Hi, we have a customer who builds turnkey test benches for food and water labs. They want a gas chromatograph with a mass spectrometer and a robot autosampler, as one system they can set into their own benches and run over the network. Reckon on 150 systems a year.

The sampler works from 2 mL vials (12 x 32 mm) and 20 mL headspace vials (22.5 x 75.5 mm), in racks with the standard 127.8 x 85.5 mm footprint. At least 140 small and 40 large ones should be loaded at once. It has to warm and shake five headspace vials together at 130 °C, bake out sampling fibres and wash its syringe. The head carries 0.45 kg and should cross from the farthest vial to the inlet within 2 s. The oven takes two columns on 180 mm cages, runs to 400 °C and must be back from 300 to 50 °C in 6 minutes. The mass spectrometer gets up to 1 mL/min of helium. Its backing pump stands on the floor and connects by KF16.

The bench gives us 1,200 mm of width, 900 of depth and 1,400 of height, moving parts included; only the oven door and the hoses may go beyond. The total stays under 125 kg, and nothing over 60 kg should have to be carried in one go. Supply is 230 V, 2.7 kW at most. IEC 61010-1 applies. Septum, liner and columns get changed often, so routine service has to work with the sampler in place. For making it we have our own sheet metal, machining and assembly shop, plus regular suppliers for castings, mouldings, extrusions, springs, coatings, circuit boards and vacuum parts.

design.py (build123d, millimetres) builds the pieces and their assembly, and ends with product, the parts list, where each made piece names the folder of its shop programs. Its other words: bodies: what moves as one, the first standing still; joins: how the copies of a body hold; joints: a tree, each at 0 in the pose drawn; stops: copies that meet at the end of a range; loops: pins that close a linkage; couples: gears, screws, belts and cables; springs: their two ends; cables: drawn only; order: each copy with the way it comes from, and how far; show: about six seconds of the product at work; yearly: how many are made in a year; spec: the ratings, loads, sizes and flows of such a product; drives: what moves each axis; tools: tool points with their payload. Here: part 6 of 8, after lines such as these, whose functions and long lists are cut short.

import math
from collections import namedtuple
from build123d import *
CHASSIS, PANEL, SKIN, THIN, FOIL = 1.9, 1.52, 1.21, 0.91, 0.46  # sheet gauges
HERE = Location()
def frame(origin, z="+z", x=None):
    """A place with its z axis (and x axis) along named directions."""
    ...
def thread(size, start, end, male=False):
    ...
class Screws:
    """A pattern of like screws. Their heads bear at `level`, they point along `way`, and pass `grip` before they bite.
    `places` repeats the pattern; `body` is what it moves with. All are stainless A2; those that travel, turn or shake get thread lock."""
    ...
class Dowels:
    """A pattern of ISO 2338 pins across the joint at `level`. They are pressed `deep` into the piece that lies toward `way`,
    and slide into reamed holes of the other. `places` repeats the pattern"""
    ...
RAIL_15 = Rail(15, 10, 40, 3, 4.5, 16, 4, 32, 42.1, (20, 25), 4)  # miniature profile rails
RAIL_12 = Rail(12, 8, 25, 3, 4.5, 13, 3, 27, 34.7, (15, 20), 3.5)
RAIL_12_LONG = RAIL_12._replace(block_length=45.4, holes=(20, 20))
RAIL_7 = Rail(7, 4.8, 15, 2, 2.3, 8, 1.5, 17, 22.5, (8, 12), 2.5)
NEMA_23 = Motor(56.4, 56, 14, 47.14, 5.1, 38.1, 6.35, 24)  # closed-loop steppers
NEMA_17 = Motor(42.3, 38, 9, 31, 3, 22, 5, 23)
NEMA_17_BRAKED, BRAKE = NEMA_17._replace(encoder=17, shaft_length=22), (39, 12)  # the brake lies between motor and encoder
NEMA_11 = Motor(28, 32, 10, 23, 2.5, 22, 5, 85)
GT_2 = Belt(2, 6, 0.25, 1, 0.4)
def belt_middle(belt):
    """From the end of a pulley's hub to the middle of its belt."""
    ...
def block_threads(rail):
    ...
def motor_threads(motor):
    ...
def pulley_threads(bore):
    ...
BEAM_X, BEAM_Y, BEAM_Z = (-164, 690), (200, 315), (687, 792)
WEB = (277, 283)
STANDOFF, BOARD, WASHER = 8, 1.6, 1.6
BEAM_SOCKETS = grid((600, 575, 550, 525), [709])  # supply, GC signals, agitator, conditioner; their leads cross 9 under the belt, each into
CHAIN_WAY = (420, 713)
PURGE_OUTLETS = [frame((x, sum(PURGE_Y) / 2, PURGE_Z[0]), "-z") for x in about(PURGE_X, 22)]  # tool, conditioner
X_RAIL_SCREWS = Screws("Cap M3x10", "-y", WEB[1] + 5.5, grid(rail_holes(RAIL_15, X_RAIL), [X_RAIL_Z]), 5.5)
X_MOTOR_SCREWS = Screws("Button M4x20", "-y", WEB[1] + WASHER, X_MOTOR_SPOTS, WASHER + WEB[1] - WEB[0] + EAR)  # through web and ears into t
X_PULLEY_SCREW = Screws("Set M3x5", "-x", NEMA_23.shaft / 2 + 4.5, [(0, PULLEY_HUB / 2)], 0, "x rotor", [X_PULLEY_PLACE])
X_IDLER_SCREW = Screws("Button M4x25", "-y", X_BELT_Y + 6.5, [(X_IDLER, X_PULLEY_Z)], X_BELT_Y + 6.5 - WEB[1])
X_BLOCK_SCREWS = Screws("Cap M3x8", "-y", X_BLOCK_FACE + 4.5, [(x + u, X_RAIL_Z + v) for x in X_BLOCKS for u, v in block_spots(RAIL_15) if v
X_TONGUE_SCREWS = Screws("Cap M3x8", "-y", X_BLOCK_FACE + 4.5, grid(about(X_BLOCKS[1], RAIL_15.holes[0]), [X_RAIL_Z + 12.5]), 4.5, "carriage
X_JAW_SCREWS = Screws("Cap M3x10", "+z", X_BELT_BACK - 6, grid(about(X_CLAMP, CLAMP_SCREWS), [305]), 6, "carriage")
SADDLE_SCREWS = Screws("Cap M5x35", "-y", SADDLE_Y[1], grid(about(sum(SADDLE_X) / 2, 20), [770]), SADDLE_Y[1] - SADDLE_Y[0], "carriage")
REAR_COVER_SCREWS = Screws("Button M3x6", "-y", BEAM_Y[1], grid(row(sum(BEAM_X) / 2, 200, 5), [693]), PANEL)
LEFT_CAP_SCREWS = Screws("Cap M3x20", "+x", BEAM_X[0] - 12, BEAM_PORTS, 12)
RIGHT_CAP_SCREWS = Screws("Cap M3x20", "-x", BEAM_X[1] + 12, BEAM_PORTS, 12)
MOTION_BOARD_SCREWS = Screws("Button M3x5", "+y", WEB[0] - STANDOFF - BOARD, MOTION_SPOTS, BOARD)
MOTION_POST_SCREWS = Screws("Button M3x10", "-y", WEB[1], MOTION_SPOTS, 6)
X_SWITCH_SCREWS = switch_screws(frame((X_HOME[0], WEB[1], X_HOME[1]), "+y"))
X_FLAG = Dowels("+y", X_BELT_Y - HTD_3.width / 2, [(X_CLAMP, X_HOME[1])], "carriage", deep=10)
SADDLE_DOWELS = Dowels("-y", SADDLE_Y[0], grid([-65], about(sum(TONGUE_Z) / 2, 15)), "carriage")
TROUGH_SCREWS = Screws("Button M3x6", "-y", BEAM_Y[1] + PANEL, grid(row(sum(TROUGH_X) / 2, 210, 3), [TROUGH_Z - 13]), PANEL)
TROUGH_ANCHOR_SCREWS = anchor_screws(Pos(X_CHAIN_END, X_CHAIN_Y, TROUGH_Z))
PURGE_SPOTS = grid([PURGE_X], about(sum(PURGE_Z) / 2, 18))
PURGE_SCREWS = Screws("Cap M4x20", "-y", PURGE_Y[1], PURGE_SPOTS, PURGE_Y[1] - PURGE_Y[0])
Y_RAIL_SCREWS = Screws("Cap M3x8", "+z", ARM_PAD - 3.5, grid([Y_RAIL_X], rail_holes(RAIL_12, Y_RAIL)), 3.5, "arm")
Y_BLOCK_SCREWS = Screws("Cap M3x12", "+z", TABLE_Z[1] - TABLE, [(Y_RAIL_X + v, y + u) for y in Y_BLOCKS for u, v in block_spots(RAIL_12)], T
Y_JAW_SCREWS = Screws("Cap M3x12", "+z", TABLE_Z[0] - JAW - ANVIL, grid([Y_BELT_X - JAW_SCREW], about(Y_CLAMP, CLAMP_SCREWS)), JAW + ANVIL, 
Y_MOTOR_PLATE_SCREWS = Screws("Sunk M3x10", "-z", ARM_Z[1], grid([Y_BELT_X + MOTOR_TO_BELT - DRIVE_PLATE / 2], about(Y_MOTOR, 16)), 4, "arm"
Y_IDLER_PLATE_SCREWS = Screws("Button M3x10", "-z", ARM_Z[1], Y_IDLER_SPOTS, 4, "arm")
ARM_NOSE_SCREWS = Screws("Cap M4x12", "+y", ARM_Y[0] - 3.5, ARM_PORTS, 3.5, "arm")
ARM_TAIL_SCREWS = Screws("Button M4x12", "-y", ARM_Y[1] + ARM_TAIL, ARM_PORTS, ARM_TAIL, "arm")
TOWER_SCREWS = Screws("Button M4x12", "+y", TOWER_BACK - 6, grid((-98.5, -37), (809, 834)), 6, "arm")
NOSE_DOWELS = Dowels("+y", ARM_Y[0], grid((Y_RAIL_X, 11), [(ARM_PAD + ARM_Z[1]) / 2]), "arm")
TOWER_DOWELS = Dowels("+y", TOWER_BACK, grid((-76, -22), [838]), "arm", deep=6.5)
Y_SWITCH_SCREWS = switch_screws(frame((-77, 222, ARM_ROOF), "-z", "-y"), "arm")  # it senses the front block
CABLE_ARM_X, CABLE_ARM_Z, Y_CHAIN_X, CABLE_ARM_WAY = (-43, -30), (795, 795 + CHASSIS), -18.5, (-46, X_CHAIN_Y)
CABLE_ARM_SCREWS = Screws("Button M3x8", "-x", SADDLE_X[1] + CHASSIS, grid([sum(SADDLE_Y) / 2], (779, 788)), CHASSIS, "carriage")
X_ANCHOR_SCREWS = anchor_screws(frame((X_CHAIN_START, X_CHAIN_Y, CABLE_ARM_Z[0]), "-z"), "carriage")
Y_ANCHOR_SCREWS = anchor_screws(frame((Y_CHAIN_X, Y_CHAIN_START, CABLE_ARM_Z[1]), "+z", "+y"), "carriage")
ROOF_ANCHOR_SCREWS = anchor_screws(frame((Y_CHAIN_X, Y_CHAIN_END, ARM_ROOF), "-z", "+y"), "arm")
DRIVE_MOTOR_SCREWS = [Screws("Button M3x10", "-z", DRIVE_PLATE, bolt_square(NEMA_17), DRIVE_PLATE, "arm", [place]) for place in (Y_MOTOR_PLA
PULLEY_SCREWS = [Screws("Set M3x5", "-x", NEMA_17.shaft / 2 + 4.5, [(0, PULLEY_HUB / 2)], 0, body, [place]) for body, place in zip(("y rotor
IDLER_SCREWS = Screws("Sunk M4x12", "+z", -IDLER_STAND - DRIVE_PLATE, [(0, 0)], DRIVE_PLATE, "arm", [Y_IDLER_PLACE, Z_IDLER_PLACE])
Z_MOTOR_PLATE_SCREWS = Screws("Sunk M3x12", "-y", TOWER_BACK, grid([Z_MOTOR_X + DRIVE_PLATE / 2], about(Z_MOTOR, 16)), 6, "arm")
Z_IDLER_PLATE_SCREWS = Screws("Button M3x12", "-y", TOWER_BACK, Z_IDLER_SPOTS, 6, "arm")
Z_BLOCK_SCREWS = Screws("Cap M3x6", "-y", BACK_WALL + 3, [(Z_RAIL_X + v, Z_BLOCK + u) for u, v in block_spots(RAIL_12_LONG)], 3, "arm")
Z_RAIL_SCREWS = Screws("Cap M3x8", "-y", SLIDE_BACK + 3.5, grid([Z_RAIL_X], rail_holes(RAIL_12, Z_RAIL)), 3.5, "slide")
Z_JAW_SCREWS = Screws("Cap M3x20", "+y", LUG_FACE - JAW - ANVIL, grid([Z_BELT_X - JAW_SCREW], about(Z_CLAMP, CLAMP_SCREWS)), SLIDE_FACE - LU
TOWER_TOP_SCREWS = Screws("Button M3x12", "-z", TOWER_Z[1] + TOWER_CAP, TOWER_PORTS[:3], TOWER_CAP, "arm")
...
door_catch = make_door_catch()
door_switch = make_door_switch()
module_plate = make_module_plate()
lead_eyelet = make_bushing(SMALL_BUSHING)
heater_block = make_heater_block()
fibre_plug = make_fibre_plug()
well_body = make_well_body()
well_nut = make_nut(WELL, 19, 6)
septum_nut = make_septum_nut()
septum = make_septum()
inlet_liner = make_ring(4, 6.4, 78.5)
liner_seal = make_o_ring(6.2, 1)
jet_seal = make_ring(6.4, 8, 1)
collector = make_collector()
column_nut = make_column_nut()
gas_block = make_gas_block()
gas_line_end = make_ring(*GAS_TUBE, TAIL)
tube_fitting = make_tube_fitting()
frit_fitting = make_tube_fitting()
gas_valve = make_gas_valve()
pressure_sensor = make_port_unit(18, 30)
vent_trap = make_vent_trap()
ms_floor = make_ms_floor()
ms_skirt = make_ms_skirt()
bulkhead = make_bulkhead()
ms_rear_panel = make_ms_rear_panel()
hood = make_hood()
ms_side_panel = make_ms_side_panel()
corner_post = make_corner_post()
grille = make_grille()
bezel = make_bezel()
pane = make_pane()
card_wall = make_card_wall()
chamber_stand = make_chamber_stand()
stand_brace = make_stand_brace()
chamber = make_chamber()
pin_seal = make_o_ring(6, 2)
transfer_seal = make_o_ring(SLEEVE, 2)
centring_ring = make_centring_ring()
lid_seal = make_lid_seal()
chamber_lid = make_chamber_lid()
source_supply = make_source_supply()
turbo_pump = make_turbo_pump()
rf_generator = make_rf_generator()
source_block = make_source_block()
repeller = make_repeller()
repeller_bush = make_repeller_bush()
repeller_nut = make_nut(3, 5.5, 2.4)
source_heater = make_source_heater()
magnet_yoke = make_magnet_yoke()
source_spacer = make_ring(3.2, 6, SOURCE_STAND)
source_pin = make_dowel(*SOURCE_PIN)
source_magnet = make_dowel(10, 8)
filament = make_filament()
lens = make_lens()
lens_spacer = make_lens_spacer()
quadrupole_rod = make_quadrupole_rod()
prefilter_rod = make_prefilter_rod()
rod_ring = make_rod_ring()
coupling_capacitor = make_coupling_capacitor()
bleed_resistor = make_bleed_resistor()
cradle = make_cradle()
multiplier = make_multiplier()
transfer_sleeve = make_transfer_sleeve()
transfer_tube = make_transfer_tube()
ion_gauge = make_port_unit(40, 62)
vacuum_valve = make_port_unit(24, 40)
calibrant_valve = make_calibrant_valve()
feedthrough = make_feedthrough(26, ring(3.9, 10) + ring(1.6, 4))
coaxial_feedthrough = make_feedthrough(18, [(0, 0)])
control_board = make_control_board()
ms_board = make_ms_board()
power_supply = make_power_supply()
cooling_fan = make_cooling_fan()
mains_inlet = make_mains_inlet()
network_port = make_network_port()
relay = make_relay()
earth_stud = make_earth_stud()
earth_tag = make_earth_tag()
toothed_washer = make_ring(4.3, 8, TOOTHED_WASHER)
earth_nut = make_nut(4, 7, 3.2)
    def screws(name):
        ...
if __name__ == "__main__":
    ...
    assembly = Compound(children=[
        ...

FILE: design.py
        FASCIA * Pos(0, STOP_V, -FASCIA_WALL) * Rot(180, 0, 0) * button_nut,  # Button nut-1
        HERE * oven_shell,  # Oven shell-1
        HERE * insulation,  # Insulation-1
        HERE * liner_wrap,  # Liner wrap-1
        *[place * liner_side for place in [Pos(OVEN_X[0]), Pos(OVEN_X[1] - FOIL)]],  # Liner side
        HERE * oven_heater,  # Oven heater-1
        frame((OVEN_PROBES[0][0], SHELL_BACK, OVEN_PROBES[0][1]), "+y") * oven_sensor,  # Oven sensor-1
        frame((OVEN_PROBES[1][0], SHELL_BACK, OVEN_PROBES[1][1]), "+y") * oven_cutout,  # Oven cutout-1
        HERE * baffle,  # Baffle-1
        *[frame((x, BAFFLE_Y, z), "+y") * baffle_post for x, z in BAFFLE_POSTS],  # Baffle post
        *[frame((x, OVEN_BACK, z), "+y") * spacer_tube for x, z in SPACERS],  # Spacer tube
        HERE * column_hook,  # Column hook-1
        *[frame((OVEN[0], y, COLUMN_HOOK_Z - math.sqrt((COLUMN_BORE / 2) ** 2 - 12 ** 2)), "+y") * column for y in COLUMN_Y_AT],  # Column
        HERE * motor_bracket,  # Motor bracket-1
        HERE * fan_motor,  # Fan motor-1
        FAN_PLACE * fan_motor_shaft,  # Fan motor shaft-1
        FAN_PLACE * fan_hub,  # Fan hub-1
        FAN_PLACE * fan_wheel,  # Fan wheel-1
        *[place * flap for place in FLAP_SCREWS.places[:2]],  # Flap
        FLAP_SCREWS.places[2] * intake_flap,  # Intake flap-1
        frame((FLAP_SHAFT_X[0], *FLAP_AXIS), "+x") * flap_shaft,  # Flap shaft-1
        HERE * flap_bearer,  # Flap bearer-1
        HERE * flap_drive_bracket,  # Flap drive bracket-1
        *[place * flanged_bush for place in [frame((FLAP_EARS[0], *FLAP_AXIS), "+x"), frame((FLAP_EARS[1] - CHASSIS, *FLAP_AXIS), "-x")]],  # Flanged bush
        FLAP_MOTOR_PLACE * stepper_42,  # Stepper 42-2
        frame((FLAP_EARS[1] - CHASSIS, *FLAP_MOTOR), "+x") * stepper_42_shaft,  # Stepper 42 shaft-2
        FLAP_PULLEY_PLACES[0] * pulley,  # Pulley-3
        FLAP_PULLEY_PLACES[1] * flap_pulley,  # Flap pulley-1
        Location(Plane((FLAP_EARS[1] + 2.5 + belt_middle(GT_2), *FLAP_MOTOR), x_dir=(0, FLAP_AXIS[0] - FLAP_MOTOR[0], FLAP_AXIS[1] - FLAP_MOTOR[1]), z_dir=(1, 0, 0))) * flap_belt,  # Flap belt-1
        *[place * duct for place in DUCT_SCREWS.places],  # Duct
        *[place * duct_wall for place in DUCT_SCREWS.places],  # Duct wall
        HERE * duct_shield,  # Duct shield-1
        HERE * door_skin,  # Door skin-1
        HERE * door_inner,  # Door inner-1
        frame((DOOR_EARTH[0], DOOR_DEPTH - PANEL, DOOR_EARTH[1]), "-y") * small_clinch_nut,  # Small clinch nut-5
        *[frame((x, BEAM_Y[1] - PANEL, z), "-y") * small_clinch_nut for x, z in PURGE_SPOTS],  # Small clinch nut
        HERE * door_pad,  # Door pad-1
        *[frame((x, PAD_FACE, z), "+y") * retainer for x, z in RETAINERS],  # Retainer
        STAY_PLACE * stay,  # Stay-1
        STAY_PLACE * Pos(STAY[0], 0, PANEL) * stay_pin,  # Stay pin-1
        Pos(*STAY_PIVOT, PLINTH) * stay_bush,  # Stay bush-1
        *[place * door_pivot for place in [frame((*DOOR_PIVOT, PLINTH), "+z"), frame((*DOOR_PIVOT, DECK_UNDER), "-z")]],  # Door pivot
        *[frame((BAY_WALL, *spot), "+x") * door_pivot for spot in DRAWER_GUIDES],  # Door pivot
        HERE * door_catch,  # Door catch-1
        HERE * door_switch,  # Door switch-1
        *[place * module_plate for place in WELLS],  # Module plate
        *[place * Pos(*MODULE_WAY) * lead_eyelet for place in WELLS],  # Lead eyelet
        *[place * heater_block for place in WELLS],  # Heater block
        *[place * frame((-20, CARTRIDGE_Y[0], BLOCK_MIDDLE), "+x") * cartridge_heater for place in WELLS],  # Cartridge heater
        *[place * frame((-20, CARTRIDGE_Y[1], BLOCK_MIDDLE), "+x") * sensor_probe for place in WELLS],  # Sensor probe
        *[place * fibre_plug for place in WELLS],  # Fibre plug
        *[place * well_body for place in WELLS],  # Well body
        *[place * Pos(0, 0, -PANEL - 6) * well_nut for place in WELLS],  # Well nut
        WELLS[0] * Pos(0, 0, NUT_SEAT) * septum_nut,  # Septum nut-1
        WELLS[0] * Pos(0, 0, WELL_TOP - SEPTUM_SEAT) * septum,  # Septum-1
        WELLS[0] * Pos(0, 0, STEM_END + 2) * inlet_liner,  # Inlet liner-1
        WELLS[0] * Pos(0, 0, SEAL_SEAT + 0.5) * liner_seal,  # Liner seal-1
        WELLS[1] * Pos(0, 0, SEAL_SEAT) * jet_seal,  # Jet seal-1
        WELLS[1] * Pos(0, 0, NUT_SEAT) * collector,  # Collector-1
        *[place * Pos(0, 0, STEM_END) * column_nut for place in WELLS],  # Column nut
        *[place * gas_block for place in GAS_BLOCKS],  # Gas block
        *[place * port * Pos(0, 0, -TAIL_SEAT) * gas_line_end for place in WELLS for port in WELL_PORTS],  # Gas line end
        *[place * GAS_ENDS[0] * tube_fitting for place in GAS_BLOCKS],  # Tube fitting
        GAS_BLOCKS[1] * GAS_ENDS[1] * tube_fitting,  # Tube fitting-5
        *[place * tube_fitting for place in PURGE_OUTLETS],  # Tube fitting
        *[GAS_BLOCKS[k] * GAS_ENDS[1] * frit_fitting for k in (0, 2, 3)],  # Frit fitting
        *[place * Pos(*GAS_PORTS[0], GAS_BLOCK_HIGH) * gas_valve for place in GAS_BLOCKS],  # Gas valve
        *[place * Pos(*GAS_PORTS[1], GAS_BLOCK_HIGH) * pressure_sensor for place in GAS_BLOCKS],  # Pressure sensor
        HERE * vent_trap,  # Vent trap-1
        HERE * ms_floor,  # MS floor-1
        HERE * ms_skirt,  # MS skirt-1
        HERE * bulkhead,  # Bulkhead-1
        frame((LAMP_WAY[0], BULKHEAD_Y + PANEL, LAMP_WAY[1]), "+y") * small_bushing,  # Small bushing-3
        *[frame((x, WEB[1], z), "+y") * small_bushing for x, z in BEAM_SOCKETS],  # Small bushing
        HERE * ms_rear_panel,  # MS rear panel-1
        frame((MS_SOCKET[0], MS_Y[1], MS_SOCKET[1]), "+y") * link_socket,  # Link socket-4
        frame((MS_SOCKET[0], MS_Y[1] - PANEL, MS_SOCKET[1]), "-y") * panel_nut,  # Panel nut-14
        HERE * hood,  # Hood-1
        HERE * ms_side_panel,  # MS side panel-1
        *[place * corner_post for place in POSTS_AT],  # Corner post
        HERE * grille,  # Grille-1
        HERE * bezel,  # Bezel-1
        PANE * pane,  # Pane-1
        *[PANE * Pos(*spot) * status_lamp for spot in STATUS_MARKS],  # Status lamp
        HERE * card_wall,  # Card wall-1
        *[frame((CARD_WALL_X, *way), "-x") * cable_bushing for way in CARD_WALL_WAYS],  # Cable bushing
        frame((CHAIN_WAY[0], BEAM_Y[1], CHAIN_WAY[1]), "+y") * cable_bushing,  # Cable bushing-8
        Pos(*CABLE_ARM_WAY, CABLE_ARM_Z[1]) * cable_bushing,  # Cable bushing-9
        *[place * chamber_stand for place in STANDS],  # Chamber stand
        HERE * stand_brace,  # Stand brace-1
        HERE * chamber,  # Chamber-1
        *[Pos(*spot, CHAMBER_Z[0] + SEAL_GROOVE / 2) * pin_seal for spot in RF_PINS],  # Pin seal
        frame((CHAMBER_X[1] - SLEEVE_GROOVE / 2, *TRANSFER), "+x") * transfer_seal,  # Transfer seal-1
        Pos(ION_X, TURBO_Y, CHAMBER_Z[0] - CENTRING_RING / 2) * centring_ring,  # Centring ring-1
        HERE * lid_seal,  # Lid seal-1
        HERE * chamber_lid,  # Chamber lid-1
        HERE * source_supply,  # Source supply-1
        HERE * turbo_pump,  # Turbo pump-1
        HERE * rf_generator,  # RF generator-1
        HERE * source_block,  # Source block-1
        frame((ION_X, REPELLER_Y[0], ION_Z), "+y") * repeller,  # Repeller-1
        *[frame((ION_X, y, ION_Z), way) * repeller_bush for y, way in ((SOURCE_Y[0] + 4, "+y"), (SOURCE_Y[0], "-y"))],  # Repeller bush
        frame((ION_X, SOURCE_Y[0] - REPELLER_BUSH[1], ION_Z), "-y") * repeller_nut,  # Repeller nut-1
        HERE * source_heater,  # Source heater-1
        HERE * magnet_yoke,  # Magnet yoke-1
        *[Pos(ION_X, TRANSFER[0] - 2, z) * source_magnet for z in (CHAMBER_FLOOR + YOKE_ARM, 2 * ION_Z - CHAMBER_FLOOR - YOKE_ARM - 8)],  # Source magnet
        *[frame((YOKE_FACE, *spot), "+x") * source_spacer for spot in SOURCE_SPACERS],  # Source spacer
        *[frame((YOKE_FACE - PIN_SEAT, *spot), "+x") * source_pin for spot in SOURCE_PINS],  # Source pin
        *[place * filament for place in FILAMENTS],  # Filament
        *[frame((ION_X, SOURCE_Y[1] + k * LENS_PITCH - THIN, ION_Z), "+y") * lens for k in range(1, 6)],  # Lens
        *[frame((ION_X, SOURCE_Y[1] + k * LENS_PITCH, ION_Z), "+y") * lens_spacer for k in range(6)],  # Lens spacer
        *[place * frame((0, ROD_Y[0], ROD_CIRCLE), "+y", "+z") * quadrupole_rod for place in POLES],  # Quadrupole rod
        *[place * frame((0, PREFILTER_Y[0], ROD_CIRCLE), "+y", "+z") * prefilter_rod for place in POLES],  # Prefilter rod
        *[Pos(ION_X, y, ION_Z) * rod_ring for y in RING_Y],  # Rod ring
        *[place * Pos(0, RING_Y[0] + sum(RING_ROWS) / 2, RING_FLAT) * coupling_capacitor for place in POLES],  # Coupling capacitor
        *[place * Pos(0, ROD_ROWS[0], RING_FLAT + TAG) * bleed_resistor for place in POLES],  # Bleed resistor
        *[place * cradle for place in CRADLES],  # Cradle
        HERE * multiplier,  # Multiplier-1
        TRANSFER_PLACE * transfer_sleeve,  # Transfer sleeve-1
        TRANSFER_PLACE * transfer_tube,  # Transfer tube-1
        frame((CHAMBER_X[0], *CHAMBER_PORTS[0]), "-x") * ion_gauge,  # Ion gauge-1
        frame((CHAMBER_X[0], *CHAMBER_PORTS[1]), "-x") * vacuum_valve,  # Vacuum valve-1
        frame((CHAMBER_X[0], *CHAMBER_PORTS[2]), "-x", "-z") * calibrant_valve,  # Calibrant valve-1
        frame((CHAMBER_X[0], *FEEDTHROUGH), "-x") * feedthrough,  # Feedthrough-1
        *[frame((CHAMBER_X[0], *spot), "-x") * coaxial_feedthrough for spot in COAXIAL_PORTS],  # Coaxial feedthrough
        GC_BOARD_PLACE * control_board,  # Control board-1
        MS_BOARD_PLACE * ms_board,  # MS board-1
        *[place * Pos(*spot, -STANDOFF) * standoff for place in BOARD_SCREWS.places for spot in CONTROL_HOLES],  # Standoff
        *[place * power_supply for place in SUPPLY_SCREWS.places],  # Power supply
        *[place * cooling_fan for place in FAN_SCREWS.places],  # Cooling fan
        *[place * mains_inlet for place in MAINS_SCREWS.places],  # Mains inlet
        *[place * network_port for place in NETWORK_SCREWS.places],  # Network port
        HERE * relay,  # Relay-1
        *[place * earth_stud for place in STUDS],  # Earth stud
        *[place * Pos(0, 0, STUD_COLLAR) * earth_tag for place in STUDS],  # Earth tag
        *[place * Pos(0, 0, STUD_COLLAR + TAG_THICK) * toothed_washer for place in STUDS],  # Toothed washer
        *[place * Pos(0, 0, STUD_COLLAR + TAG_THICK + TOOTHED_WASHER) * earth_nut for place in STUDS],  # Earth nut
        *[screw.heads[0] * Pos(0, 0, -TAG_THICK) * earth_tag for screw in (FRAME_EARTH_SCREW, DOOR_EARTH_SCREW)],  # Earth tag
        *[place * earth_tag for place in BLEED_EARTHS],  # Earth tag
        *screws("Button screw M3x5"),  # Button screw M3x5
        *screws("Button screw M3x6"),  # Button screw M3x6
        *screws("Button screw M3x8"),  # Button screw M3x8
        *screws("Button screw M3x10"),  # Button screw M3x10
        *screws("Button screw M3x12"),  # Button screw M3x12
        *screws("Button screw M3x16"),  # Button screw M3x16
        *screws("Button screw M3x20"),  # Button screw M3x20
        *screws("Button screw M3x25"),  # Button screw M3x25
        *screws("Button screw M4x6"),  # Button screw M4x6
        *screws("Button screw M4x8"),  # Button screw M4x8
        *screws("Button screw M4x10"),  # Button screw M4x10
        *screws("Button screw M4x12"),  # Button screw M4x12
        *screws("Button screw M4x16"),  # Button screw M4x16
        *screws("Button screw M4x20"),  # Button screw M4x20
        *screws("Button screw M4x25"),  # Button screw M4x25
        *screws("Button screw M4x30"),  # Button screw M4x30
        *screws("Cap screw M2x6"),  # Cap screw M2x6
        *screws("Cap screw M2x16"),  # Cap screw M2x16
        *screws("Cap screw M2.5x6"),  # Cap screw M2.5x6
        *screws("Cap screw M2.5x8"),  # Cap screw M2.5x8
        *screws("Cap screw M2.5x12"),  # Cap screw M2.5x12
        *screws("Cap screw M2.5x28"),  # Cap screw M2.5x28
        *screws("Cap screw M3x6"),  # Cap screw M3x6
        *screws("Cap screw M3x8"),  # Cap screw M3x8
        *screws("Cap screw M3x10"),  # Cap screw M3x10
        *screws("Cap screw M3x12"),  # Cap screw M3x12
        *screws("Cap screw M3x20"),  # Cap screw M3x20
        *screws("Cap screw M4x8"),  # Cap screw M4x8
        *screws("Cap screw M4x10"),  # Cap screw M4x10
        *screws("Cap screw M4x12"),  # Cap screw M4x12
        *screws("Cap screw M4x16"),  # Cap screw M4x16
        *screws("Cap screw M4x20"),  # Cap screw M4x20
        *screws("Cap screw M4x30"),  # Cap screw M4x30
        *screws("Cap screw M4x70"),  # Cap screw M4x70
        *screws("Cap screw M5x12"),  # Cap screw M5x12
        *screws("Cap screw M5x14"),  # Cap screw M5x14
        *screws("Cap screw M5x16"),  # Cap screw M5x16
        *screws("Cap screw M5x20"),  # Cap screw M5x20
        *screws("Cap screw M5x35"),  # Cap screw M5x35
        *screws("Cap screw M5x40"),  # Cap screw M5x40
        *screws("Cap screw M8x25"),  # Cap screw M8x25
        *screws("Set screw M3x4"),  # Set screw M3x4
        *screws("Set screw M3x5"),  # Set screw M3x5
        *screws("Set screw M3x6"),  # Set screw M3x6
        *screws("Set screw M4x6"),  # Set screw M4x6
        *screws("Sunk screw M3x6"),  # Sunk screw M3x6
        *screws("Sunk screw M3x10"),  # Sunk screw M3x10
        *screws("Sunk screw M3x12"),  # Sunk screw M3x12
        *screws("Sunk screw M4x12"),  # Sunk screw M4x12
        *screws("Sunk screw M4x25"),  # Sunk screw M4x25
        *screws("Sunk screw M4x60"),  # Sunk screw M4x60
        *screws("Sunk screw M5x20"),  # Sunk screw M5x20
        *screws("Tapping screw 2.9x9.5"),  # Tapping screw 2.9x9.5
        *screws("Tapping screw 2.9x13"),  # Tapping screw 2.9x13
        *screws("Thumb screw M3x8"),  # Thumb screw M3x8
    ])


# ================================================================ PRODUCT
STEPPER_57 = "closed-loop stepper NEMA 23, 1.2 N m, 2.2 A, with 1000-line encoder"
STEPPER_42 = "closed-loop stepper NEMA 17, 0.4 N m, 1.5 A, with 1000-line encoder"
BRAKE_STEPPER = "closed-loop stepper NEMA 17, 0.4 N m, 1.5 A, with 1000-line encoder and spring brake 0.3 N m, released by 24 V 4 W"
STEPPER_28 = "closed-loop stepper NEMA 11, 0.06 N m, 0.7 A, with lead screw 5 x 2 and nut"
IDLER_3M = "toothed idler HTD 3M, 20 teeth, with two ball bearings"
IDLER_GT2 = "toothed idler GT2, 20 teeth, with two ball bearings"
SYRINGE = "autosampler syringe 10 microlitre, needle 57"
FLAT_MOTOR = "flat brushless motor 43, 24 V 50 W, 0.1 N m, with driver and Hall sensors"
FAN_MOTOR = "oven fan motor 230 V 25 W, 1400 rpm, with capacitor, long shaft 8"
PANEL_THREAD = [thread(12, (0, 0, 0), (0, 0, -8), True)]
STANDARDS = {"Cap": "ISO4762", "Button": "ISO7380", "Sunk": "ISO10642", "Set": "ISO4026", "Tapping": "TAPPING"}


def made(folder, material, finish):
    return {"folder": folder, "material": material, "finish": finish}


def bought(name, finish, grams, **more):
    return {"bought": name, "finish": finish, "grams": grams, **more}


def numbered(name, first, last):
    return [f"{name}-{k}" for k in range(first, last + 1)]

def screws_on(body):
    """The screws and dowels that move with a body."""
    return [copy for pattern in Screws.every + Dowels.every if pattern.body == body for copy in pattern.copies()]


WHITE, BLACK, GREY, WHITE_PLASTIC, CREAM, FIBRE_FINISH = "#d8d9d5 paint", "#17181a paint", "#9a9da0 paint", "#d8d9d5 plastic", "#d9d2a8 plastic", "#e8e4d8 plastic"
PIECES = {
    "Beam": made("beam", "aluminium 6063-T6", WHITE),
    "Left end cap": made("left_end_cap", "aluminium 6061-T6", WHITE),
    "Right end cap": made("right_end_cap", "aluminium 6061-T6", WHITE),
    "Status lamp": bought("panel LED 5, 2 V 20 mA, with leads", "black plastic", 1),
    "Beam cover": made("beam_cover", "aluminium 5052-H32", WHITE),
    "Chain trough": made("chain_trough", "aluminium 5052-H32", WHITE),
    "Cable anchor": bought("end bracket with strain relief, for cable chain 10 x 21, 7 x 16 inside", "black plastic", 3),
    "Proximity switch": bought("flush inductive proximity switch 20 x 6 x 6, 24 V 10 mA, NPN, range 1.6 on steel", "black plastic", 3),
    "Dowel": {"bought": "ISO2338 4x12"},
    "Supply inlet": bought("T-coded M12 panel connector, male, 4 pins of 12 A, with leads", "nickel", 9, threads=PANEL_THREAD),
    "Supply outlet": bought("T-coded M12 panel socket, 4 pins of 12 A, with leads", "nickel", 9, threads=PANEL_THREAD),
    "Link socket": bought("A-coded M12 panel socket, 8 pins for signals, with leads", "nickel", 9, threads=PANEL_THREAD),
    "Panel socket": bought("Y-coded M12 panel socket, 4 pins of 6 A and 4 for signals, with leads", "nickel", 9, threads=PANEL_THREAD),
    "Conditioner socket": bought("B-coded M12 panel socket, 5 pins of 4 A, with leads", "nickel", 9, threads=PANEL_THREAD),
    "Fuse holder": bought("panel fuse holder M12 with time-lag fuse 5 x 20, 12.5 A", "black plastic", 6, threads=PANEL_THREAD),
    "Purge manifold": bought("two-station manifold with 2/2 solenoid valves 24 V 1 W, normally shut, common inlet for 4 mm hose, M5 outlets", "aluminium", 95,
                             threads=[thread(5, place.position, (place * Pos(0, 0, -6)).position) for place in PURGE_OUTLETS]),
    "Bulkhead union": bought("bulkhead union M12 for gas line", "brass", 14, threads=PANEL_THREAD),
    "Panel nut": bought("panel nut M12 x 1, 14 across flats", "nickel", 1.4, threads=[thread(12, (0, 0, 0), (0, 0, 3))]),
    "Motion board": made("motion_board", "FR4", "green plastic"),
    "Standoff": bought("hexagon standoff M3 x 8, female-female, brass", "brass", 1.3, threads=[thread(3, (0, 0, 0), (0, 0, STANDOFF))]),
    "X carriage": made("x_carriage", "aluminium 6061-T6", "aluminium"),
    "X jaw": made("x_jaw", "aluminium 6061-T6", "aluminium"),
    "X rail": bought("miniature profile rail 15, 850 long", "ground steel", 900),
    "Block 15": bought("ball carriage for miniature profile rail 15, 4.6 kN", "ground steel", 59, threads=block_threads(RAIL_15)),
    "Stepper 57": bought(STEPPER_57, "black paint", 790),
    "Stepper 57 shaft": bought(STEPPER_57, "ground steel", 19),
    "Nut plate": made("nut_plate", "mild steel S235", "blackened steel"),
    "Large washer": bought("heavy washer DIN 7349 M4, 12 x 1.6", "stainless steel", 1.2),
    "X pulley": bought("timing pulley HTD 3M, 20 teeth, bore 6.35", "aluminium", 13, threads=pulley_threads(NEMA_23.shaft)),
    "X idler": bought(IDLER_3M, "aluminium", 9),
    "X idler sleeve": bought(IDLER_3M, "steel", 6),
    "X belt": bought("timing belt HTD 3M, 9 wide, 1680 long", "black rubber", 40, material="rubber", flexible=True),
    "Buffer": {"bought": "FOOT 8x4"},
    "Arm": made("arm", "aluminium 6063-T6", WHITE),
    "Arm nose": made("arm_nose", "aluminium 6061-T6", WHITE),
    "Arm tail": made("arm_tail", "aluminium 5052-H32", WHITE),
    "Saddle": made("saddle", "aluminium 6061-T6", "aluminium"),
    "Cable arm": made("cable_arm", "stainless steel 304", "stainless steel"),
    "Belt jaw": made("belt_jaw", "aluminium 6061-T6", "aluminium"),
    "Belt anvil": made("belt_anvil", "stainless steel 304", "stainless steel"),
    "Motor plate": made("motor_plate", "aluminium 6061-T6", "aluminium"),
    "Idler plate": made("idler_plate", "aluminium 6061-T6", "aluminium"),
    "Y rail": bought("miniature profile rail 12, 377 long", "ground steel", 245),
    "Block 12": bought("ball carriage for miniature profile rail 12, 2.8 kN", "ground steel", 34, threads=block_threads(RAIL_12)),
    "Stepper 42": bought(STEPPER_42, "black paint", 305, threads=motor_threads(NEMA_17)),
    "Stepper 42 shaft": bought(STEPPER_42, "ground steel", 9),
    "Brake stepper 42": bought(BRAKE_STEPPER, "black paint", 420, threads=motor_threads(NEMA_17_BRAKED)),
    "Brake stepper 42 shaft": bought(BRAKE_STEPPER, "ground steel", 9),
    "Pulley": bought("timing pulley GT2, 20 teeth, 6 mm belt, bore 5", "aluminium", 6, threads=pulley_threads(NEMA_17.shaft)),
    "Idler": bought(IDLER_GT2, "aluminium", 4),
    "Idler sleeve": bought(IDLER_GT2, "steel", 3, threads=IDLER_SCREWS.threads(10)),
    "Y belt": bought("timing belt GT2, 6 wide, 728 long", "black rubber", 6, material="rubber", flexible=True),
    "Tower": made("tower", "aluminium 6063-T6", WHITE),
    "Cable grip": bought("screw-on cable saddle for bundles to 16, with M3 insert", "black plastic", 5, threads=COLUMN_SCREW.threads()),
    "Tower cap": made("tower_cap", "aluminium 5052-H32", WHITE),
    "Tower shoe": made("tower_shoe", "aluminium 5052-H32", WHITE),
    "Tower cover": made("tower_cover", "ABS", WHITE_PLASTIC),
    "Slide": made("slide", "aluminium 6061-T6", "aluminium"),
    "Belt lug": made("belt_lug", "aluminium 6061-T6", "aluminium"),
    "Stud buffer": bought("rubber buffer 8 x 8 with M3 stud", "black rubber", 1, threads=[thread(3, (0, 0, 0), (0, 0, -6), True)]),
    "Guide block": made("guide_block", "aluminium 6061-T6", "black anodised aluminium"),
    "Syringe holder": made("syringe_holder", "aluminium 6061-T6", "black anodised aluminium"),
    "Syringe clip": made("syringe_clip", "stainless steel 304", "stainless steel"),
    "Syringe": bought(SYRINGE, "clear", 8, material="glass"),
    "Syringe plunger": bought(SYRINGE, "stainless steel", 2),
    "Plunger carriage": made("plunger_carriage", "aluminium 6061-T6", "black anodised aluminium"),
    "Plunger motor plate": made("plunger_motor_plate", "aluminium 6061-T6", "aluminium"),
    "Guide foot": made("guide_foot", "aluminium 6061-T6", "aluminium"),
    "Guide rod": made("guide_rod", "stainless steel 303", "stainless steel"),
    "Guide flag": made("guide_flag", "mild steel S235", "blackened steel"),
    "E clip": {"bought": "DIN6799 3.2"},
    "Guide spring": made("guide_spring", "stainless steel 304", "stainless steel"),
    "Balance spring": made("balance_spring", "stainless steel 304", "stainless steel"),
    "Guide bush": bought("sintered bush 4 x 7 x 10", "bronze", 2, material="sintered bronze"),
    "Vial magnet": bought("electro-permanent ring magnet 15 x 5, holds 5 N, released by a pulse of 24 V 3 W", "nickel", 6),
    "Tool socket": bought("M8 panel socket, 4 pins of 3 A and a gas nipple", "nickel", 5, threads=port_thread()),
    "Z rail": bought("miniature profile rail 12, 405 long", "ground steel", 263),
    "Long block 12": bought("long ball carriage for miniature profile rail 12, 3.7 kN, 36 N m", "ground steel", 54, threads=block_threads(RAIL_12_LONG)),
    "Z belt": bought("timing belt GT2, 6 wide, 1008 long", "black rubber", 8, material="rubber", flexible=True),
    "Small buffer": {"bought": "FOOT 6x4"},
    "Plunger rail": bought("miniature profile rail 7, 95 long", "ground steel", 21),
    "Block 7": bought("ball carriage for miniature profile rail 7, 1 kN", "ground steel", 10, threads=block_threads(RAIL_7)),
    "Stepper 28": bought(STEPPER_28, "black paint", 130, threads=motor_threads(NEMA_11)),
    "Lead screw": bought(STEPPER_28, "stainless steel", 17),
    "Lead nut": bought(STEPPER_28, "brass", 3),
    "Clamp": made("clamp", "aluminium 6063-T6", WHITE),
    "Clamp jaw": made("clamp_jaw", "aluminium 6063-T6", WHITE),
    "Leg": made("leg", "aluminium 6061-T6", WHITE),
    "Tray hanger": made("tray_hanger", "aluminium 5052-H32", WHITE),
    "Tray holder": made("tray_holder", "aluminium 6061-T6", WHITE),
    "Rack catch": bought("stainless leaf spring clip 5 x 9, 0.3 thick", "stainless steel", 0.2, material="stainless spring steel 301", flexible=True),
    "Small rack": made("small_rack", "PP", CREAM),
    "Large rack": made("large_rack", "PP", CREAM),
    "Amber vial": bought("amber screw-neck vial 2 mL, 12 x 32", "#6a3414 plastic", 2.4, material="glass", threads=neck_thread(9, SMALL_VIAL[1], True)),
    "Clear vial": bought("clear screw-neck vial 2 mL, 12 x 32", "clear", 2.4, material="glass", threads=neck_thread(9, SMALL_VIAL[1], True)),
    "Blue cap": bought("screw cap 9 with septum", "#1c2870 plastic", 0.4, threads=neck_thread(9, 0, False)),
    "Headspace vial": bought("headspace vial 20 mL, 22.5 x 75.5", "clear", 15, material="glass", threads=neck_thread(17, LARGE_VIAL[1], True)),
    "Steel cap": bought("magnetic screw cap 18 with septum", "nickel", 2, threads=neck_thread(17, 0, False)),

    "Agitator hanger": made("agitator_hanger", "aluminium 5052-H32", WHITE),
    "Agitator base": made("agitator_base", "aluminium 6061-T6", WHITE),
    "Flat motor": bought(FLAT_MOTOR, "black paint", 135, threads=AGITATOR_MOTOR_SCREWS.threads(4.5)),
    "Flat motor shaft": bought(FLAT_MOTOR, "ground steel", 3.4),
    "Eccentric": made("eccentric", "free-cutting steel 11SMnPb30", "blackened steel"),
    "Shaker carrier": made("shaker_carrier", "phenolic laminate", "brown plastic"),
    "Vial block": made("vial_block", "aluminium 6061-T6", "aluminium"),
    "Agitator jacket": made("agitator_jacket", "aluminium 6063-T6", GREY),
    "Lead bushing": bought("snap-in cable bushing 6.4, nylon", "black plastic", 0.2),
    "Agitator lid": made("agitator_lid", "aluminium 6061-T6", WHITE),
    "Lid bridge": made("lid_bridge", "aluminium 6061-T6", WHITE),
    "Lid knob": bought("steel knob 10 x 20 with M4 stud", "stainless steel", 6, threads=[thread(4, (0, 0, 0), (0, 0, -6), True)]),
    "Lid pin": {"bought": "ISO2338 3x18"},
    "Orbit pin": {"bought": "ISO2338 4x30"},
    "Bearing inner ring": {"bought": "BEARING 688"},
    "Bearing outer ring": {"bought": "BEARING 688"},
    "Cartridge heater": bought("cartridge heater 6.5 x 40, 24 V 50 W", "stainless steel", 8),
    "Sensor probe": bought("Pt100 probe 6.5 x 40, 450 C", "stainless steel", 7),
    "Agitator cutout": bought("bimetal cut-out in a 6.5 x 40 sleeve, opens at 160 C, 24 V 5 A", "stainless steel", 6),
    "Conditioner post": made("conditioner_post", "aluminium 6061-T6", WHITE),
    "Conditioner case": made("conditioner_case", "aluminium 6063-T6", GREY),
    "Small bushing": bought("snap-in cable bushing 9.5, nylon", "black plastic", 0.3),
    "Conditioner top": made("conditioner_top", "aluminium 6061-T6", GREY),
    "Conditioner bottom": made("conditioner_bottom", "aluminium 6061-T6", GREY),
    "Conditioner block": made("conditioner_block", "aluminium 6061-T6", "aluminium"),
    "Fibre hood": bought("vacuum-formed ceramic fibre hood 55 x 33 x 58", FIBRE_FINISH, 18, material="ceramic fibre"),
    "Long pillar": bought("steatite spacer 9 x 4.3 x 44", "white plastic", 5.8, material="ceramic"),
    "Short pillar": bought("steatite spacer 9 x 4.3 x 11", "white plastic", 1.5, material="ceramic"),
    "Conditioner port": made("conditioner_port", "brass C360", "brass"),
    "Port nut": {"bought": "ISO4035 M6"},
    "Purge valve": bought("miniature needle valve with knob, M6 body", "stainless steel", 12, threads=[thread(6, (0, 0, 0), (0, 0, -10), True)]),
    "Wash post": made("wash_post", "aluminium 6061-T6", WHITE),
    "Wash arm": made("wash_arm", "aluminium 6061-T6", WHITE),
    "Wash vial": bought("wash vial 10 mL, 22.5 x 46", "clear", 10, material="glass", threads=neck_thread(17, WASH_VIAL[1], True)),
    "Black cap": bought("screw cap 18 with slit septum", "black plastic", 2, threads=neck_thread(17, 0, False)),
    "GC floor": made("gc_floor", "steel DC01", BLACK),
    "GC skirt": made("gc_skirt", "steel DC01", BLACK),
    "Corner skirt": made("corner_skirt", "steel DC01", BLACK),
    "Rubber foot": bought("rubber foot 32 x 28 with steel washer, screw hole M4, 30 kg", "black rubber", 22),
    "Front frame": made("front_frame", "stainless steel 304", "stainless steel"),
    "Left panel": made("left_panel", "steel DC01", WHITE),
    "Partition": made("partition", "galvanised steel DX51D", "zinc steel"),
    "Cable bushing": bought("snap-in cable bushing 25.4, nylon", "black plastic", 1),
    "Drawer": made("drawer", "galvanised steel DX51D", "zinc steel"),
    "GC rear panel": made("gc_rear_panel", "steel DC01", WHITE),
    "Right panel": made("right_panel", "steel DC01", WHITE),
    "Clinch nut": {"bought": "CLINCH M5"},
    "Small clinch nut": {"bought": "CLINCH M4"},
    "Deck": made("deck", "steel DC01", BLACK),
    "Foot rail": made("foot_rail", "aluminium 6061-T6", "aluminium"),
    "Inlet cover": made("inlet_cover", "steel DC01", BLACK),
    "Cover knob": bought("black knob 12 x 10 with M3 stud", "black plastic", 2, threads=[thread(3, (0, 0, 0), (0, 0, -6), True)]),
    "Inlet hatch": made("inlet_hatch", "steel DC01", BLACK),
    "Left foot": made("left_foot", "aluminium 6061-T6", WHITE),
    "Side bar": made("side_bar", "aluminium 6061-T6", WHITE),
    "Leg shelf": made("leg_shelf", "aluminium 6061-T6", WHITE),
    "Black strip": made("black_strip", "steel DC01", BLACK),
    "Top cover": made("top_cover", "ABS V0", WHITE_PLASTIC),
    "Cover post": bought("hexagon standoff M4 x 50, male-female, steel", "zinc steel", 16, threads=[thread(4, (0, 0, 0), (0, 0, -6), True), thread(4, (0, 0, COVER_POST), (0, 0, COVER_POST - 8))]),
    "Detector hatch": made("detector_hatch", "aluminium 5052-H32", WHITE),
    "Rear cover": made("rear_cover", "steel DC01", WHITE),
    "Console": made("console", "ABS V0", WHITE_PLASTIC),
    "Fascia": made("fascia", "ABS V0", "black plastic"),
    "Touchscreen": bought("7 inch touchscreen module with serial port, 5 V 3 W", "#3a3d42 plastic", 260),
    "Key": bought("self-adhesive membrane key 24 x 15 with tail, 24 V 50 mA", "black plastic", 2),
    "Emergency button": bought("emergency stop button M16, red head 29 on a yellow collar, latching, with two normally closed contacts", "#b0181c plastic", 20, threads=[thread(16, (0, 0, 0), (0, 0, -12), True)]),
    "Button nut": bought("panel nut M16 x 1, 19 across flats", "nickel", 2.8, threads=[thread(16, (0, 0, 0), (0, 0, 3))]),
    "Oven shell": made("oven_shell", "galvanised steel DX51D", "zinc steel"),
    "Insulation": bought("vacuum-formed ceramic fibre muffle 280 x 280 x 230, wall 41, back 61, 1260 C", FIBRE_FINISH, 7200, material="ceramic fibre"),
    "Liner wrap": made("liner_wrap", "stainless steel 304", "stainless steel"),
    "Liner side": made("liner_side", "stainless steel 304", "stainless steel"),
    "Oven heater": bought("ring heating coil 230 V 1400 W on six ceramic posts, with ceramic-sleeved legs", "stainless steel", 420, threads=HEATER_SCREWS.threads(10) + BAFFLE_SCREWS.threads(10)),
    "Oven sensor": bought("Pt100 probe 3.8 x 100, M5", "stainless steel", 15, threads=[thread(5, (0, 0, 0), (0, 0, -8), True)]),
    "Oven cutout": bought("stem thermostat, thermal cut-out 480 C, 230 V 16 A, M5", "stainless steel", 20, threads=[thread(5, (0, 0, 0), (0, 0, -8), True)]),
    "Baffle": made("baffle", "stainless steel 304", "stainless steel"),
    "Baffle post": bought("hexagon standoff M4 x 50, female-female, stainless", "stainless steel", 12, material="stainless steel 303", threads=[thread(4, (0, 0, 0), (0, 0, POST_LENGTH))]),
    "Spacer tube": bought("stainless spacer tube 6 x 4.3 x 61", "stainless steel", 6.7, material="stainless steel 304"),
    "Column hook": made("column_hook", "stainless steel 304", "stainless steel"),
    "Column": bought("capillary column 30 m x 0.25 on a 180 cage", "copper", 60, material="silica"),
    "Motor bracket": made("motor_bracket", "galvanised steel DX51D", "zinc steel"),
    "Fan motor": bought(FAN_MOTOR, "zinc steel", 1900),
    "Fan motor shaft": bought(FAN_MOTOR, "ground steel", 65),
    "Fan hub": made("fan_hub", "stainless steel 303", "stainless steel"),
    "Fan wheel": made("fan_wheel", "stainless steel 304", "stainless steel"),
    "Flap": made("flap", "stainless steel 304", "stainless steel"),
    "Intake flap": made("intake_flap", "stainless steel 304", "stainless steel"),
    "Flap shaft": made("flap_shaft", "stainless steel 303", "stainless steel"),
    "Flap bearer": made("flap_bearer", "galvanised steel DX51D", "zinc steel"),
    "Flap drive bracket": made("flap_drive_bracket", "galvanised steel DX51D", "zinc steel"),
    "Flanged bush": bought("flanged sintered bush 6 x 8 x 6, flange 12 x 2", "bronze", 2, material="sintered bronze"),
    "Flap pulley": bought("timing pulley GT2, 60 teeth, 6 mm belt, bore 6", "aluminium", 32, threads=pulley_threads(6)),
    "Flap belt": bought("timing belt GT2, 6 wide, 200 long", "black rubber", 2, material="rubber", flexible=True),
    "Duct": made("duct", "galvanised steel DX51D", "zinc steel"),
    "Duct wall": made("duct_wall", "galvanised steel DX51D", "zinc steel"),
    "Duct shield": bought("ceramic fibre board 288 x 165 x 5", FIBRE_FINISH, 71, material="ceramic fibre"),
    "Door skin": made("door_skin", "steel DC01", WHITE),
    "Door inner": made("door_inner", "galvanised steel DX51D", "zinc steel"),
    "Door pad": bought("ceramic fibre pad 316 x 316 x 20 in glass cloth, with hollow rolled hem 6", FIBRE_FINISH, 560, material="ceramic fibre"),
    "Retainer": bought("stainless penny washer 3.2 x 20 x 1", "stainless steel", 2.4),
    "Stay": made("stay", "stainless steel 304", "stainless steel"),
    "Stay pin": bought("weld pin ISO 13918 UT 6 x 8", "stainless steel", 1.8, material="stainless steel 304"),
    "Stay bush": made("stay_bush", "brass C360", "brass"),
    "Door pivot": made("door_pivot", "brass C360", "brass"),
    "Door catch": bought("magnetic touch latch 54 x 13, 4 kg, push to open", "black plastic", 22),
    "Door switch": bought("two-pole plunger door switch, 230 V 16 A", "black plastic", 14),
    "Module plate": made("module_plate", "stainless steel 304", "stainless steel"),
    "Lead eyelet": bought("brass cable eyelet 9.5", "brass", 1.8, material="brass C360"),
    "Heater block": made("heater_block", "aluminium 6061-T6", "aluminium"),
    "Fibre plug": bought("ceramic fibre plug 61 x 45 x 8", FIBRE_FINISH, 6, material="ceramic fibre"),
    "Well body": made("well_body", "stainless steel 304", "stainless steel"),
    "Gas line end": bought("stainless tube 1.6 x 0.8: the end of a gas line", "stainless steel", 0.2, material="stainless steel 304"),
    "Well nut": bought("thin nut M12 x 1, 19 across flats", "stainless steel", 9, threads=[thread(WELL, (0, 0, 0), (0, 0, 6))]),
    "Septum nut": made("septum_nut", "stainless steel 303", "stainless steel"),
    "Septum": bought("pre-pierced inlet septum 11 x 3, 400 C", "#b5442c rubber", 0.4, material="silicone"),
    "Inlet liner": bought("glass inlet liner 6.4 x 78.5", "clear", 3.5, material="glass"),
    "Liner seal": {"bought": "ORING 6.2x1", "material": "rubber FKM"},
    "Jet seal": bought("graphite sealing ring 6.4 x 8 x 1.2, 450 C", "black plastic", 0.1, material="graphite"),
    "Collector": bought("flame ionisation collector with jet, igniter, 24 V 30 W heater with Pt100 in an insulated jacket, and logarithmic amplifier, M16 x 1", "blackened steel", 190, threads=[thread(16, (0, 0, 0), (0, 0, 7))]),
    "Column nut": bought("reducing nut M10 x 1 with seal and graphite ferrule", "stainless steel", 12, threads=[thread(STEM, (0, 0, 0), (0, 0, 7))]),
    "Gas block": made("gas_block", "aluminium 6061-T6", "aluminium"),
    "Tube fitting": bought("compression fitting for 1.6 tube, M5 with sealant-coated thread", "stainless steel", 4, threads=[thread(5, (0, 0, 0), (0, 0, -5), True)]),
    "Frit fitting": bought("compression fitting for 1.6 tube with calibrated sintered frit, M5 with sealant-coated thread", "stainless steel", 4, threads=[thread(5, (0, 0, 0), (0, 0, -5), True)]),
    "Gas valve": bought("proportional cartridge valve 24 V 2 W, orifice 0.8, either way of flow, M8, with nose and face seals", "stainless steel", 95, threads=port_thread()),
    "Pressure sensor": bought("pressure sensor 10 bar, 3.3 V, M8 port with seal", "stainless steel", 40, threads=port_thread()),
    "Vent trap": bought("split vent trap, charcoal cartridge with bracket", "stainless steel", 110),
    "MS floor": made("ms_floor", "steel DC01", BLACK),
    "MS skirt": made("ms_skirt", "steel DC01", BLACK),
    "Bulkhead": made("bulkhead", "galvanised steel DX51D", "zinc steel"),
    "MS rear panel": made("ms_rear_panel", "steel DC01", WHITE),
    "Hood": made("hood", "steel DC01", WHITE),
    "MS side panel": made("ms_side_panel", "steel DC01", WHITE),
    "Corner post": made("corner_post", "aluminium 6063-T6", WHITE),
    "Grille": made("grille", "steel DC01", WHITE),
    "Bezel": made("bezel", "ABS V0", WHITE_PLASTIC),
    "Pane": made("pane", "acrylic", "black plastic"),
    "Card wall": made("card_wall", "galvanised steel DX51D", "zinc steel"),
    "Chamber stand": made("chamber_stand", "galvanised steel DX51D", "zinc steel"),
    "Stand brace": made("stand_brace", "galvanised steel DX51D", "zinc steel"),
    "Chamber": made("chamber", "aluminium 6061-T6", "aluminium"),
    "Pin seal": {"bought": "ORING 6x2", "material": "rubber FKM"},
    "Transfer seal": {"bought": "ORING 20x2", "material": "rubber FKM"},
    "Centring ring": bought("ISO 1609 centring ring DN 63, aluminium, with FKM O-ring and outer ring", "aluminium", 26),
    "Lid seal": bought("O-ring 255 x 3, FKM", "black rubber", 10, material="rubber FKM"),
    "Chamber lid": made("chamber_lid", "aluminium 6061-T6", "aluminium"),
    "Source supply": bought("ion source supply 24 V 30 W, set by 0 to 2.5 V: filaments 4 A, repeller and lenses 200 V, multiplier 3 kV, with amplifier", "aluminium", 380),
    "Turbo pump": bought("turbomolecular pump DN 63 ISO-F, 71 L/s, with 24 V 110 W drive", "stainless steel", 4200),
    "RF generator": bought("quadrupole RF generator and coil box, 1 MHz, 24 V 40 W, RF and DC set by 0 to 2.5 V, with ceramic-sleeved pins", "aluminium", 1400),
    "Source block": made("source_block", "stainless steel 303", "stainless steel"),
    "Repeller": made("repeller", "stainless steel 303", "stainless steel"),
    "Repeller bush": bought("alumina shoulder bush 3.1 x 8 x 4", "white plastic", 0.7, material="ceramic"),
    "Repeller nut": {"bought": "ISO4032 M3"},
    "Source heater": bought("flat ceramic heater 22 x 22, 24 V 50 W, with Pt100", "white plastic", 4, material="ceramic"),
    "Magnet yoke": made("magnet_yoke", "mild steel S235", "nickel"),
    "Source spacer": bought("steatite spacer 6 x 3.2 x 8, ends ground", "white plastic", 0.4, material="ceramic"),
    "Source pin": bought("ground zirconia locating pin 4 x 16", "white plastic", 1.2, material="ceramic"),
    "Source magnet": bought("samarium-cobalt magnet 10 x 8, 350 C", "nickel", 5),
    "Filament": bought("rhenium filament on ceramic base, 3 V 4 A", "white plastic", 5, material="ceramic"),
    "Lens": made("lens", "stainless steel 304", "stainless steel"),
    "Lens spacer": bought("alumina spacer ring 28 x 14 x 3.1, with two collars", "white plastic", 5, material="ceramic"),
    "Quadrupole rod": made("quadrupole_rod", "stainless steel 316", "stainless steel"),
    "Prefilter rod": made("prefilter_rod", "stainless steel 316", "stainless steel"),
    "Rod ring": bought("ground alumina quadrupole ring 44 x 40", "white plastic", 150, material="ceramic"),
    "Coupling capacitor": bought("ceramic RF capacitor 100 pF 3 kV, on screw tags", "white plastic", 0.6, material="ceramic"),
    "Bleed resistor": bought("glazed high-voltage resistor 4.7 megohm, 3 kV 0.5 W, with screw tag", "white plastic", 0.4, material="ceramic"),
    "Cradle": made("cradle", "aluminium 6061-T6", "aluminium"),
    "Multiplier": bought("electron multiplier with conversion dynode", "stainless steel", 220),
    "Transfer sleeve": made("transfer_sleeve", "stainless steel 304", "stainless steel"),
    "Transfer tube": bought("heated capillary guide 12 x 190, 24 V 50 W, with Pt100, fibre jacket and column nut", "stainless steel", 130, material="stainless steel 304"),
    "Ion gauge": bought("ion gauge with 24 V electronics and set-point contact, M8 port with seal", "aluminium", 280, threads=port_thread()),
    "Vacuum valve": bought("vacuum solenoid valve 24 V 2 W, normally shut, M8 port with seal", "stainless steel", 95, threads=port_thread()),
    "Calibrant valve": bought("calibrant solenoid valve 24 V 2 W with frit and PFTBA vial, normally shut, M8 port with seal", "stainless steel", 110, threads=port_thread()),
    "Feedthrough": bought("vacuum feedthrough, 14 pins with push-on contacts, 500 V 5 A, M12 x 1 with seal", "stainless steel", 60, threads=port_thread(12)),
    "Coaxial feedthrough": bought("coaxial vacuum feedthrough SHV with push-on contact, 5 kV, M12 x 1 with seal", "stainless steel", 35, threads=port_thread(12)),
    "Control board": made("control_board", "FR4", "green plastic"),
    "MS board": made("ms_board", "FR4", "green plastic"),
    "Power supply": bought("enclosed power supply 24 V 600 W, 25 A, 225 x 124 x 41", "aluminium", 950, threads=SUPPLY_SCREWS.threads(5.5)),
    "Cooling fan": bought("axial fan 120 x 120 x 25, 24 V 4 W, with M4 inserts", "black plastic", 160, threads=FAN_SCREWS.threads(10)),
    "Mains inlet": bought("IEC appliance inlet with two-pole switch and fuse, C20, 230 V 16 A", "black plastic", 60),
    "Network port": bought("panel-mount Ethernet module with RJ45 socket and SPI lead, 3.3 V 0.4 W", "black plastic", 18),
    "Relay": bought("panel-mount solid state relay, load 230 V 25 A, control 24 V", "black plastic", 110),
    "Earth stud": bought("weld stud ISO 13918 PT M4 x 10", "copper", 1.1, material="mild steel S235", threads=[thread(4, (0, 0, STUD_COLLAR), (0, 0, 10), True)]),
    "Earth tag": bought("ring terminal M4, 2.5 mm2", "brass", 0.8),
    "Toothed washer": bought("toothed lock washer DIN 6798 A 4.3", "zinc steel", 0.1),
    "Earth nut": {"bought": "ISO4032 M4"},

    **{pattern.name: {"bought": f"{STANDARDS[pattern.kind]} {pattern.name.split()[2]}"} for pattern in Screws.every if pattern.kind in STANDARDS},
    CLIP_SCREWS.name: bought("knurled thumb screw DIN 464 M3x8", "stainless steel", 4, threads=[thread(3, (0, 0, 0), (0, 0, -CLIP_SCREWS.length), True)]),
}

BODIES = {
    "frame": ["GC floor-1"],
    "carriage": ["X carriage-1", "X jaw-1", "Block 15-1", "Block 15-2", "Saddle-1", "Belt jaw-1", "Belt anvil-1", "Block 12-1", "Block 12-2",
                 "Cable arm-1", "Cable bushing-9", "Cable anchor-2", "Cable anchor-3", *screws_on("carriage")],
    "x rotor": ["Stepper 57 shaft-1", "X pulley-1", *screws_on("x rotor")],
    "x idler": ["X idler-1"],
    "arm": ["Arm-1", "Arm nose-1", "Arm tail-1", "Motor plate-1", "Motor plate-2", "Idler plate-1", "Idler plate-2", "Y rail-1", "Stepper 42-1", "Brake stepper 42-1", "Idler sleeve-1",
            "Idler sleeve-2", "Y belt-1", "Buffer-3", "Buffer-4", "Tower-1", "Cable grip-1", "Tower cap-1", "Tower shoe-1", "Tower cover-1", "Balance spring-1",
            "Long block 12-1", "Z belt-1", "Small buffer-1", "Cable anchor-4", "Proximity switch-2", "Proximity switch-3", *screws_on("arm")],
    "y rotor": ["Stepper 42 shaft-1", "Pulley-1", *screws_on("y rotor")],
    "z rotor": ["Brake stepper 42 shaft-1", "Pulley-2", *screws_on("z rotor")],
    "y idler": ["Idler-1"],
    "z idler": ["Idler-2"],
    "slide": ["Slide-1", "Belt lug-1", "Stud buffer-1", "Guide block-1", "Syringe holder-1", "Syringe clip-1", "Syringe-1", "Plunger motor plate-1", "Guide spring-1", "Guide spring-2",
            "Guide bush-1", "Guide bush-2", "Guide bush-3", "Guide bush-4", "Z rail-1", "Belt jaw-2", "Belt anvil-2", "Plunger rail-1", "Stepper 28-1",
              "Cable anchor-5", "Proximity switch-4", "Tool socket-1", *screws_on("slide")],
    "plunger": ["Syringe plunger-1", "Plunger carriage-1", "Block 7-1", "Lead nut-1", *screws_on("plunger")],
    "guide": ["Guide foot-1", "Guide rod-1", "Guide rod-2", "E clip-1", "E clip-2", "Guide flag-1", "Vial magnet-1", *screws_on("guide")],
    "plunger rotor": ["Lead screw-1"],
    "eccentric": ["Flat motor shaft-1", "Eccentric-1", *numbered("Bearing inner ring", 1, 4)],
    "shaker": ["Shaker carrier-1", "Vial block-1", "Agitator jacket-1", "Lead bushing-1", "Bearing outer ring-1", "Bearing outer ring-2", "Cartridge heater-1", "Agitator cutout-1", "Sensor probe-1", *screws_on("shaker")],
    "lid": ["Agitator lid-1", "Lid knob-1", "Lid pin-1", "Lid pin-2"],
    "fan": ["Fan motor shaft-1", "Fan hub-1", "Fan wheel-1", *screws_on("fan")],
    "flaps": ["Flap-1", "Flap-2", "Intake flap-1", "Flap shaft-1", "Flap pulley-1", *screws_on("flaps")],
    "flap rotor": ["Stepper 42 shaft-2", "Pulley-3", *screws_on("flap rotor")],
    "door": ["Door skin-1", "Door inner-1", "Small clinch nut-5", "Door pad-1", "Retainer-1", "Retainer-2", "Retainer-3", "Retainer-4", "Earth tag-12", *screws_on("door")],
    "stay": ["Stay-1", "Stay pin-1"],
}


def join(kind, others, base):
    return [[copy, base, kind] for copy in ([others] if isinstance(others, str) else others)]


def pairs(kind, first, second):
    return [[a, b, kind] for a, b in zip(first, second)]


JOINS = [
    *pairs("weld", ["GC skirt-1", "Corner skirt-1", "MS skirt-1", "Column hook-1"], ["GC floor-1", "GC floor-1", "MS floor-1", "Baffle-1"]), *join("weld", numbered("Liner side", 1, 2), "Liner wrap-1"), *join("weld", "Stay pin-1", "Stay-1"),
    *pairs("weld", numbered("Earth stud", 1, 10), ["GC floor-1", "Drawer-1", "Partition-1", "Oven shell-1", "Right panel-1", "MS floor-1", "MS rear panel-1", "Hood-1", "Left panel-1", "Deck-1"]),
    *join("braze", numbered("Gas line end", 1, 2), "Well body-1"), *join("braze", numbered("Gas line end", 3, 4), "Well body-2"),
    *join("weld", "Transfer tube-1", "Transfer sleeve-1"), *pairs("weld", numbered("Duct wall", 1, 2), numbered("Duct", 1, 2)),
    *join("glue", numbered("Duct", 1, 2), "Duct shield-1"),  # silicate cement
    *pairs("glue", numbered("Buffer", 1, 4), ["Left end cap-1", "Right end cap-1", "Arm nose-1", "Arm tail-1"]), *join("glue", "Small buffer-1", "Motor plate-2"),
    *join("glue", "Vial magnet-1", "Guide foot-1"), *join("glue", "Pane-1", "Bezel-1"), *join("glue", numbered("Key", 1, 3), "Fascia-1"),
    *join("press", X_FLAG.copies() + SADDLE_DOWELS.copies(), "X carriage-1"), *join("press", NOSE_DOWELS.copies(), "Arm-1"), *join("press", TOWER_DOWELS.copies(), "Arm nose-1"),
    *join("press", Z_FLAG.copies(), "Slide-1"), *join("press", CRADLE_DOWELS.copies() + YOKE_DOWELS.copies(), "Chamber-1"),
    *(pin for k in range(3) for pin in join("press", LEFT_HANGER_DOWELS.copies(k), f"Clamp-{5 + k}") + join("press", RIGHT_HANGER_DOWELS.copies(k), f"Clamp-{8 + k}")),
    *(pin for k in range(2) for pattern in (*TRAY_DOWELS, TEACH_PINS) for pin in join("press", pattern.copies(k), f"Tray holder-{k + 1}")),
    *join("glue", "Status lamp-1", "Right end cap-1"), *join("glue", numbered("Status lamp", 2, 4), "Pane-1"),
    # the clinch nuts hold by the sheet that flows into their grooves
    *join("press", numbered("Clinch nut", 1, 3), "Right panel-1"), *join("press", numbered("Small clinch nut", 1, 4), "GC rear panel-1"), *join("press", "Small clinch nut-5", "Door inner-1"),
    *join("press", numbered("Small clinch nut", 6, 7), "Beam cover-1"),
    *join("press", numbered("Guide bush", 1, 4), "Guide block-1"), *join("press", numbered("Guide rod", 1, 2), "Guide foot-1"), *join("glue", "Lead nut-1", "Plunger carriage-1"),
    *pairs("snap", numbered("E clip", 1, 2), numbered("Guide rod", 1, 2)), *join("press", numbered("Lid pin", 1, 2), "Agitator lid-1"), *join("press", "Orbit pin-1", "Agitator base-1"),
    *join("glue", numbered("Bearing inner ring", 1, 4), "Eccentric-1"), *join("glue", numbered("Bearing outer ring", 1, 2), "Shaker carrier-1"),  # retaining compound
    *join("glue", numbered("Bearing outer ring", 3, 4), "Agitator base-1"),
    *pairs("press", numbered("Flanged bush", 1, 2), ["Flap bearer-1", "Flap drive bracket-1"]),
    # the bushings hold by barbs that are not drawn
    *join("press", numbered("Cable bushing", 1, 4), "Partition-1"), *join("press", numbered("Cable bushing", 5, 7), "Card wall-1"), *join("press", "Lead bushing-1", "Agitator jacket-1"),
    *pairs("press", numbered("Small bushing", 1, 3), ["Conditioner case-1", "Conditioner post-1", "Bulkhead-1"]), *join("press", numbered("Small bushing", 4, 7), "Beam-1"),
    *pairs("press", numbered("Cable bushing", 8, 9), ["Beam cover-1", "Cable arm-1"]),
    *pairs("press", numbered("Lead eyelet", 1, 2), numbered("Module plate", 1, 2)),
    *join("press", ["Inlet liner-1", "Well body-1"], "Liner seal-1"),  # the O-ring is squeezed by a fifth between liner and bore, and grips both
    *pairs("rests", numbered("Fibre plug", 1, 2), numbered("Heater block", 1, 2)), *join("rests", "Fibre hood-1", "Conditioner block-1"), *join("rests", "Detector hatch-1", "Top cover-1"),
    *join("magnet", numbered("Source magnet", 1, 2), "Magnet yoke-1"),
    *join("rests", numbered("Small rack", 1, 3), "Tray holder-1"), *join("rests", numbered("Large rack", 1, 3), "Tray holder-2"), *join("rests", numbered("Column", 1, 2), "Column hook-1"),
    *pairs("rests", numbered("Amber vial", 1, 3) + numbered("Clear vial", 1, 7), [f"Small rack-{line // 6 + 1}" for _, line in AMBER_SEATS + CLEAR_SEATS]),
    *pairs("rests", numbered("Headspace vial", 1, 6), [f"Large rack-{line // 3 + 1}" for _, line in LARGE_SEATS]), *join("rests", "Wash vial-1", "Wash arm-1"),
]
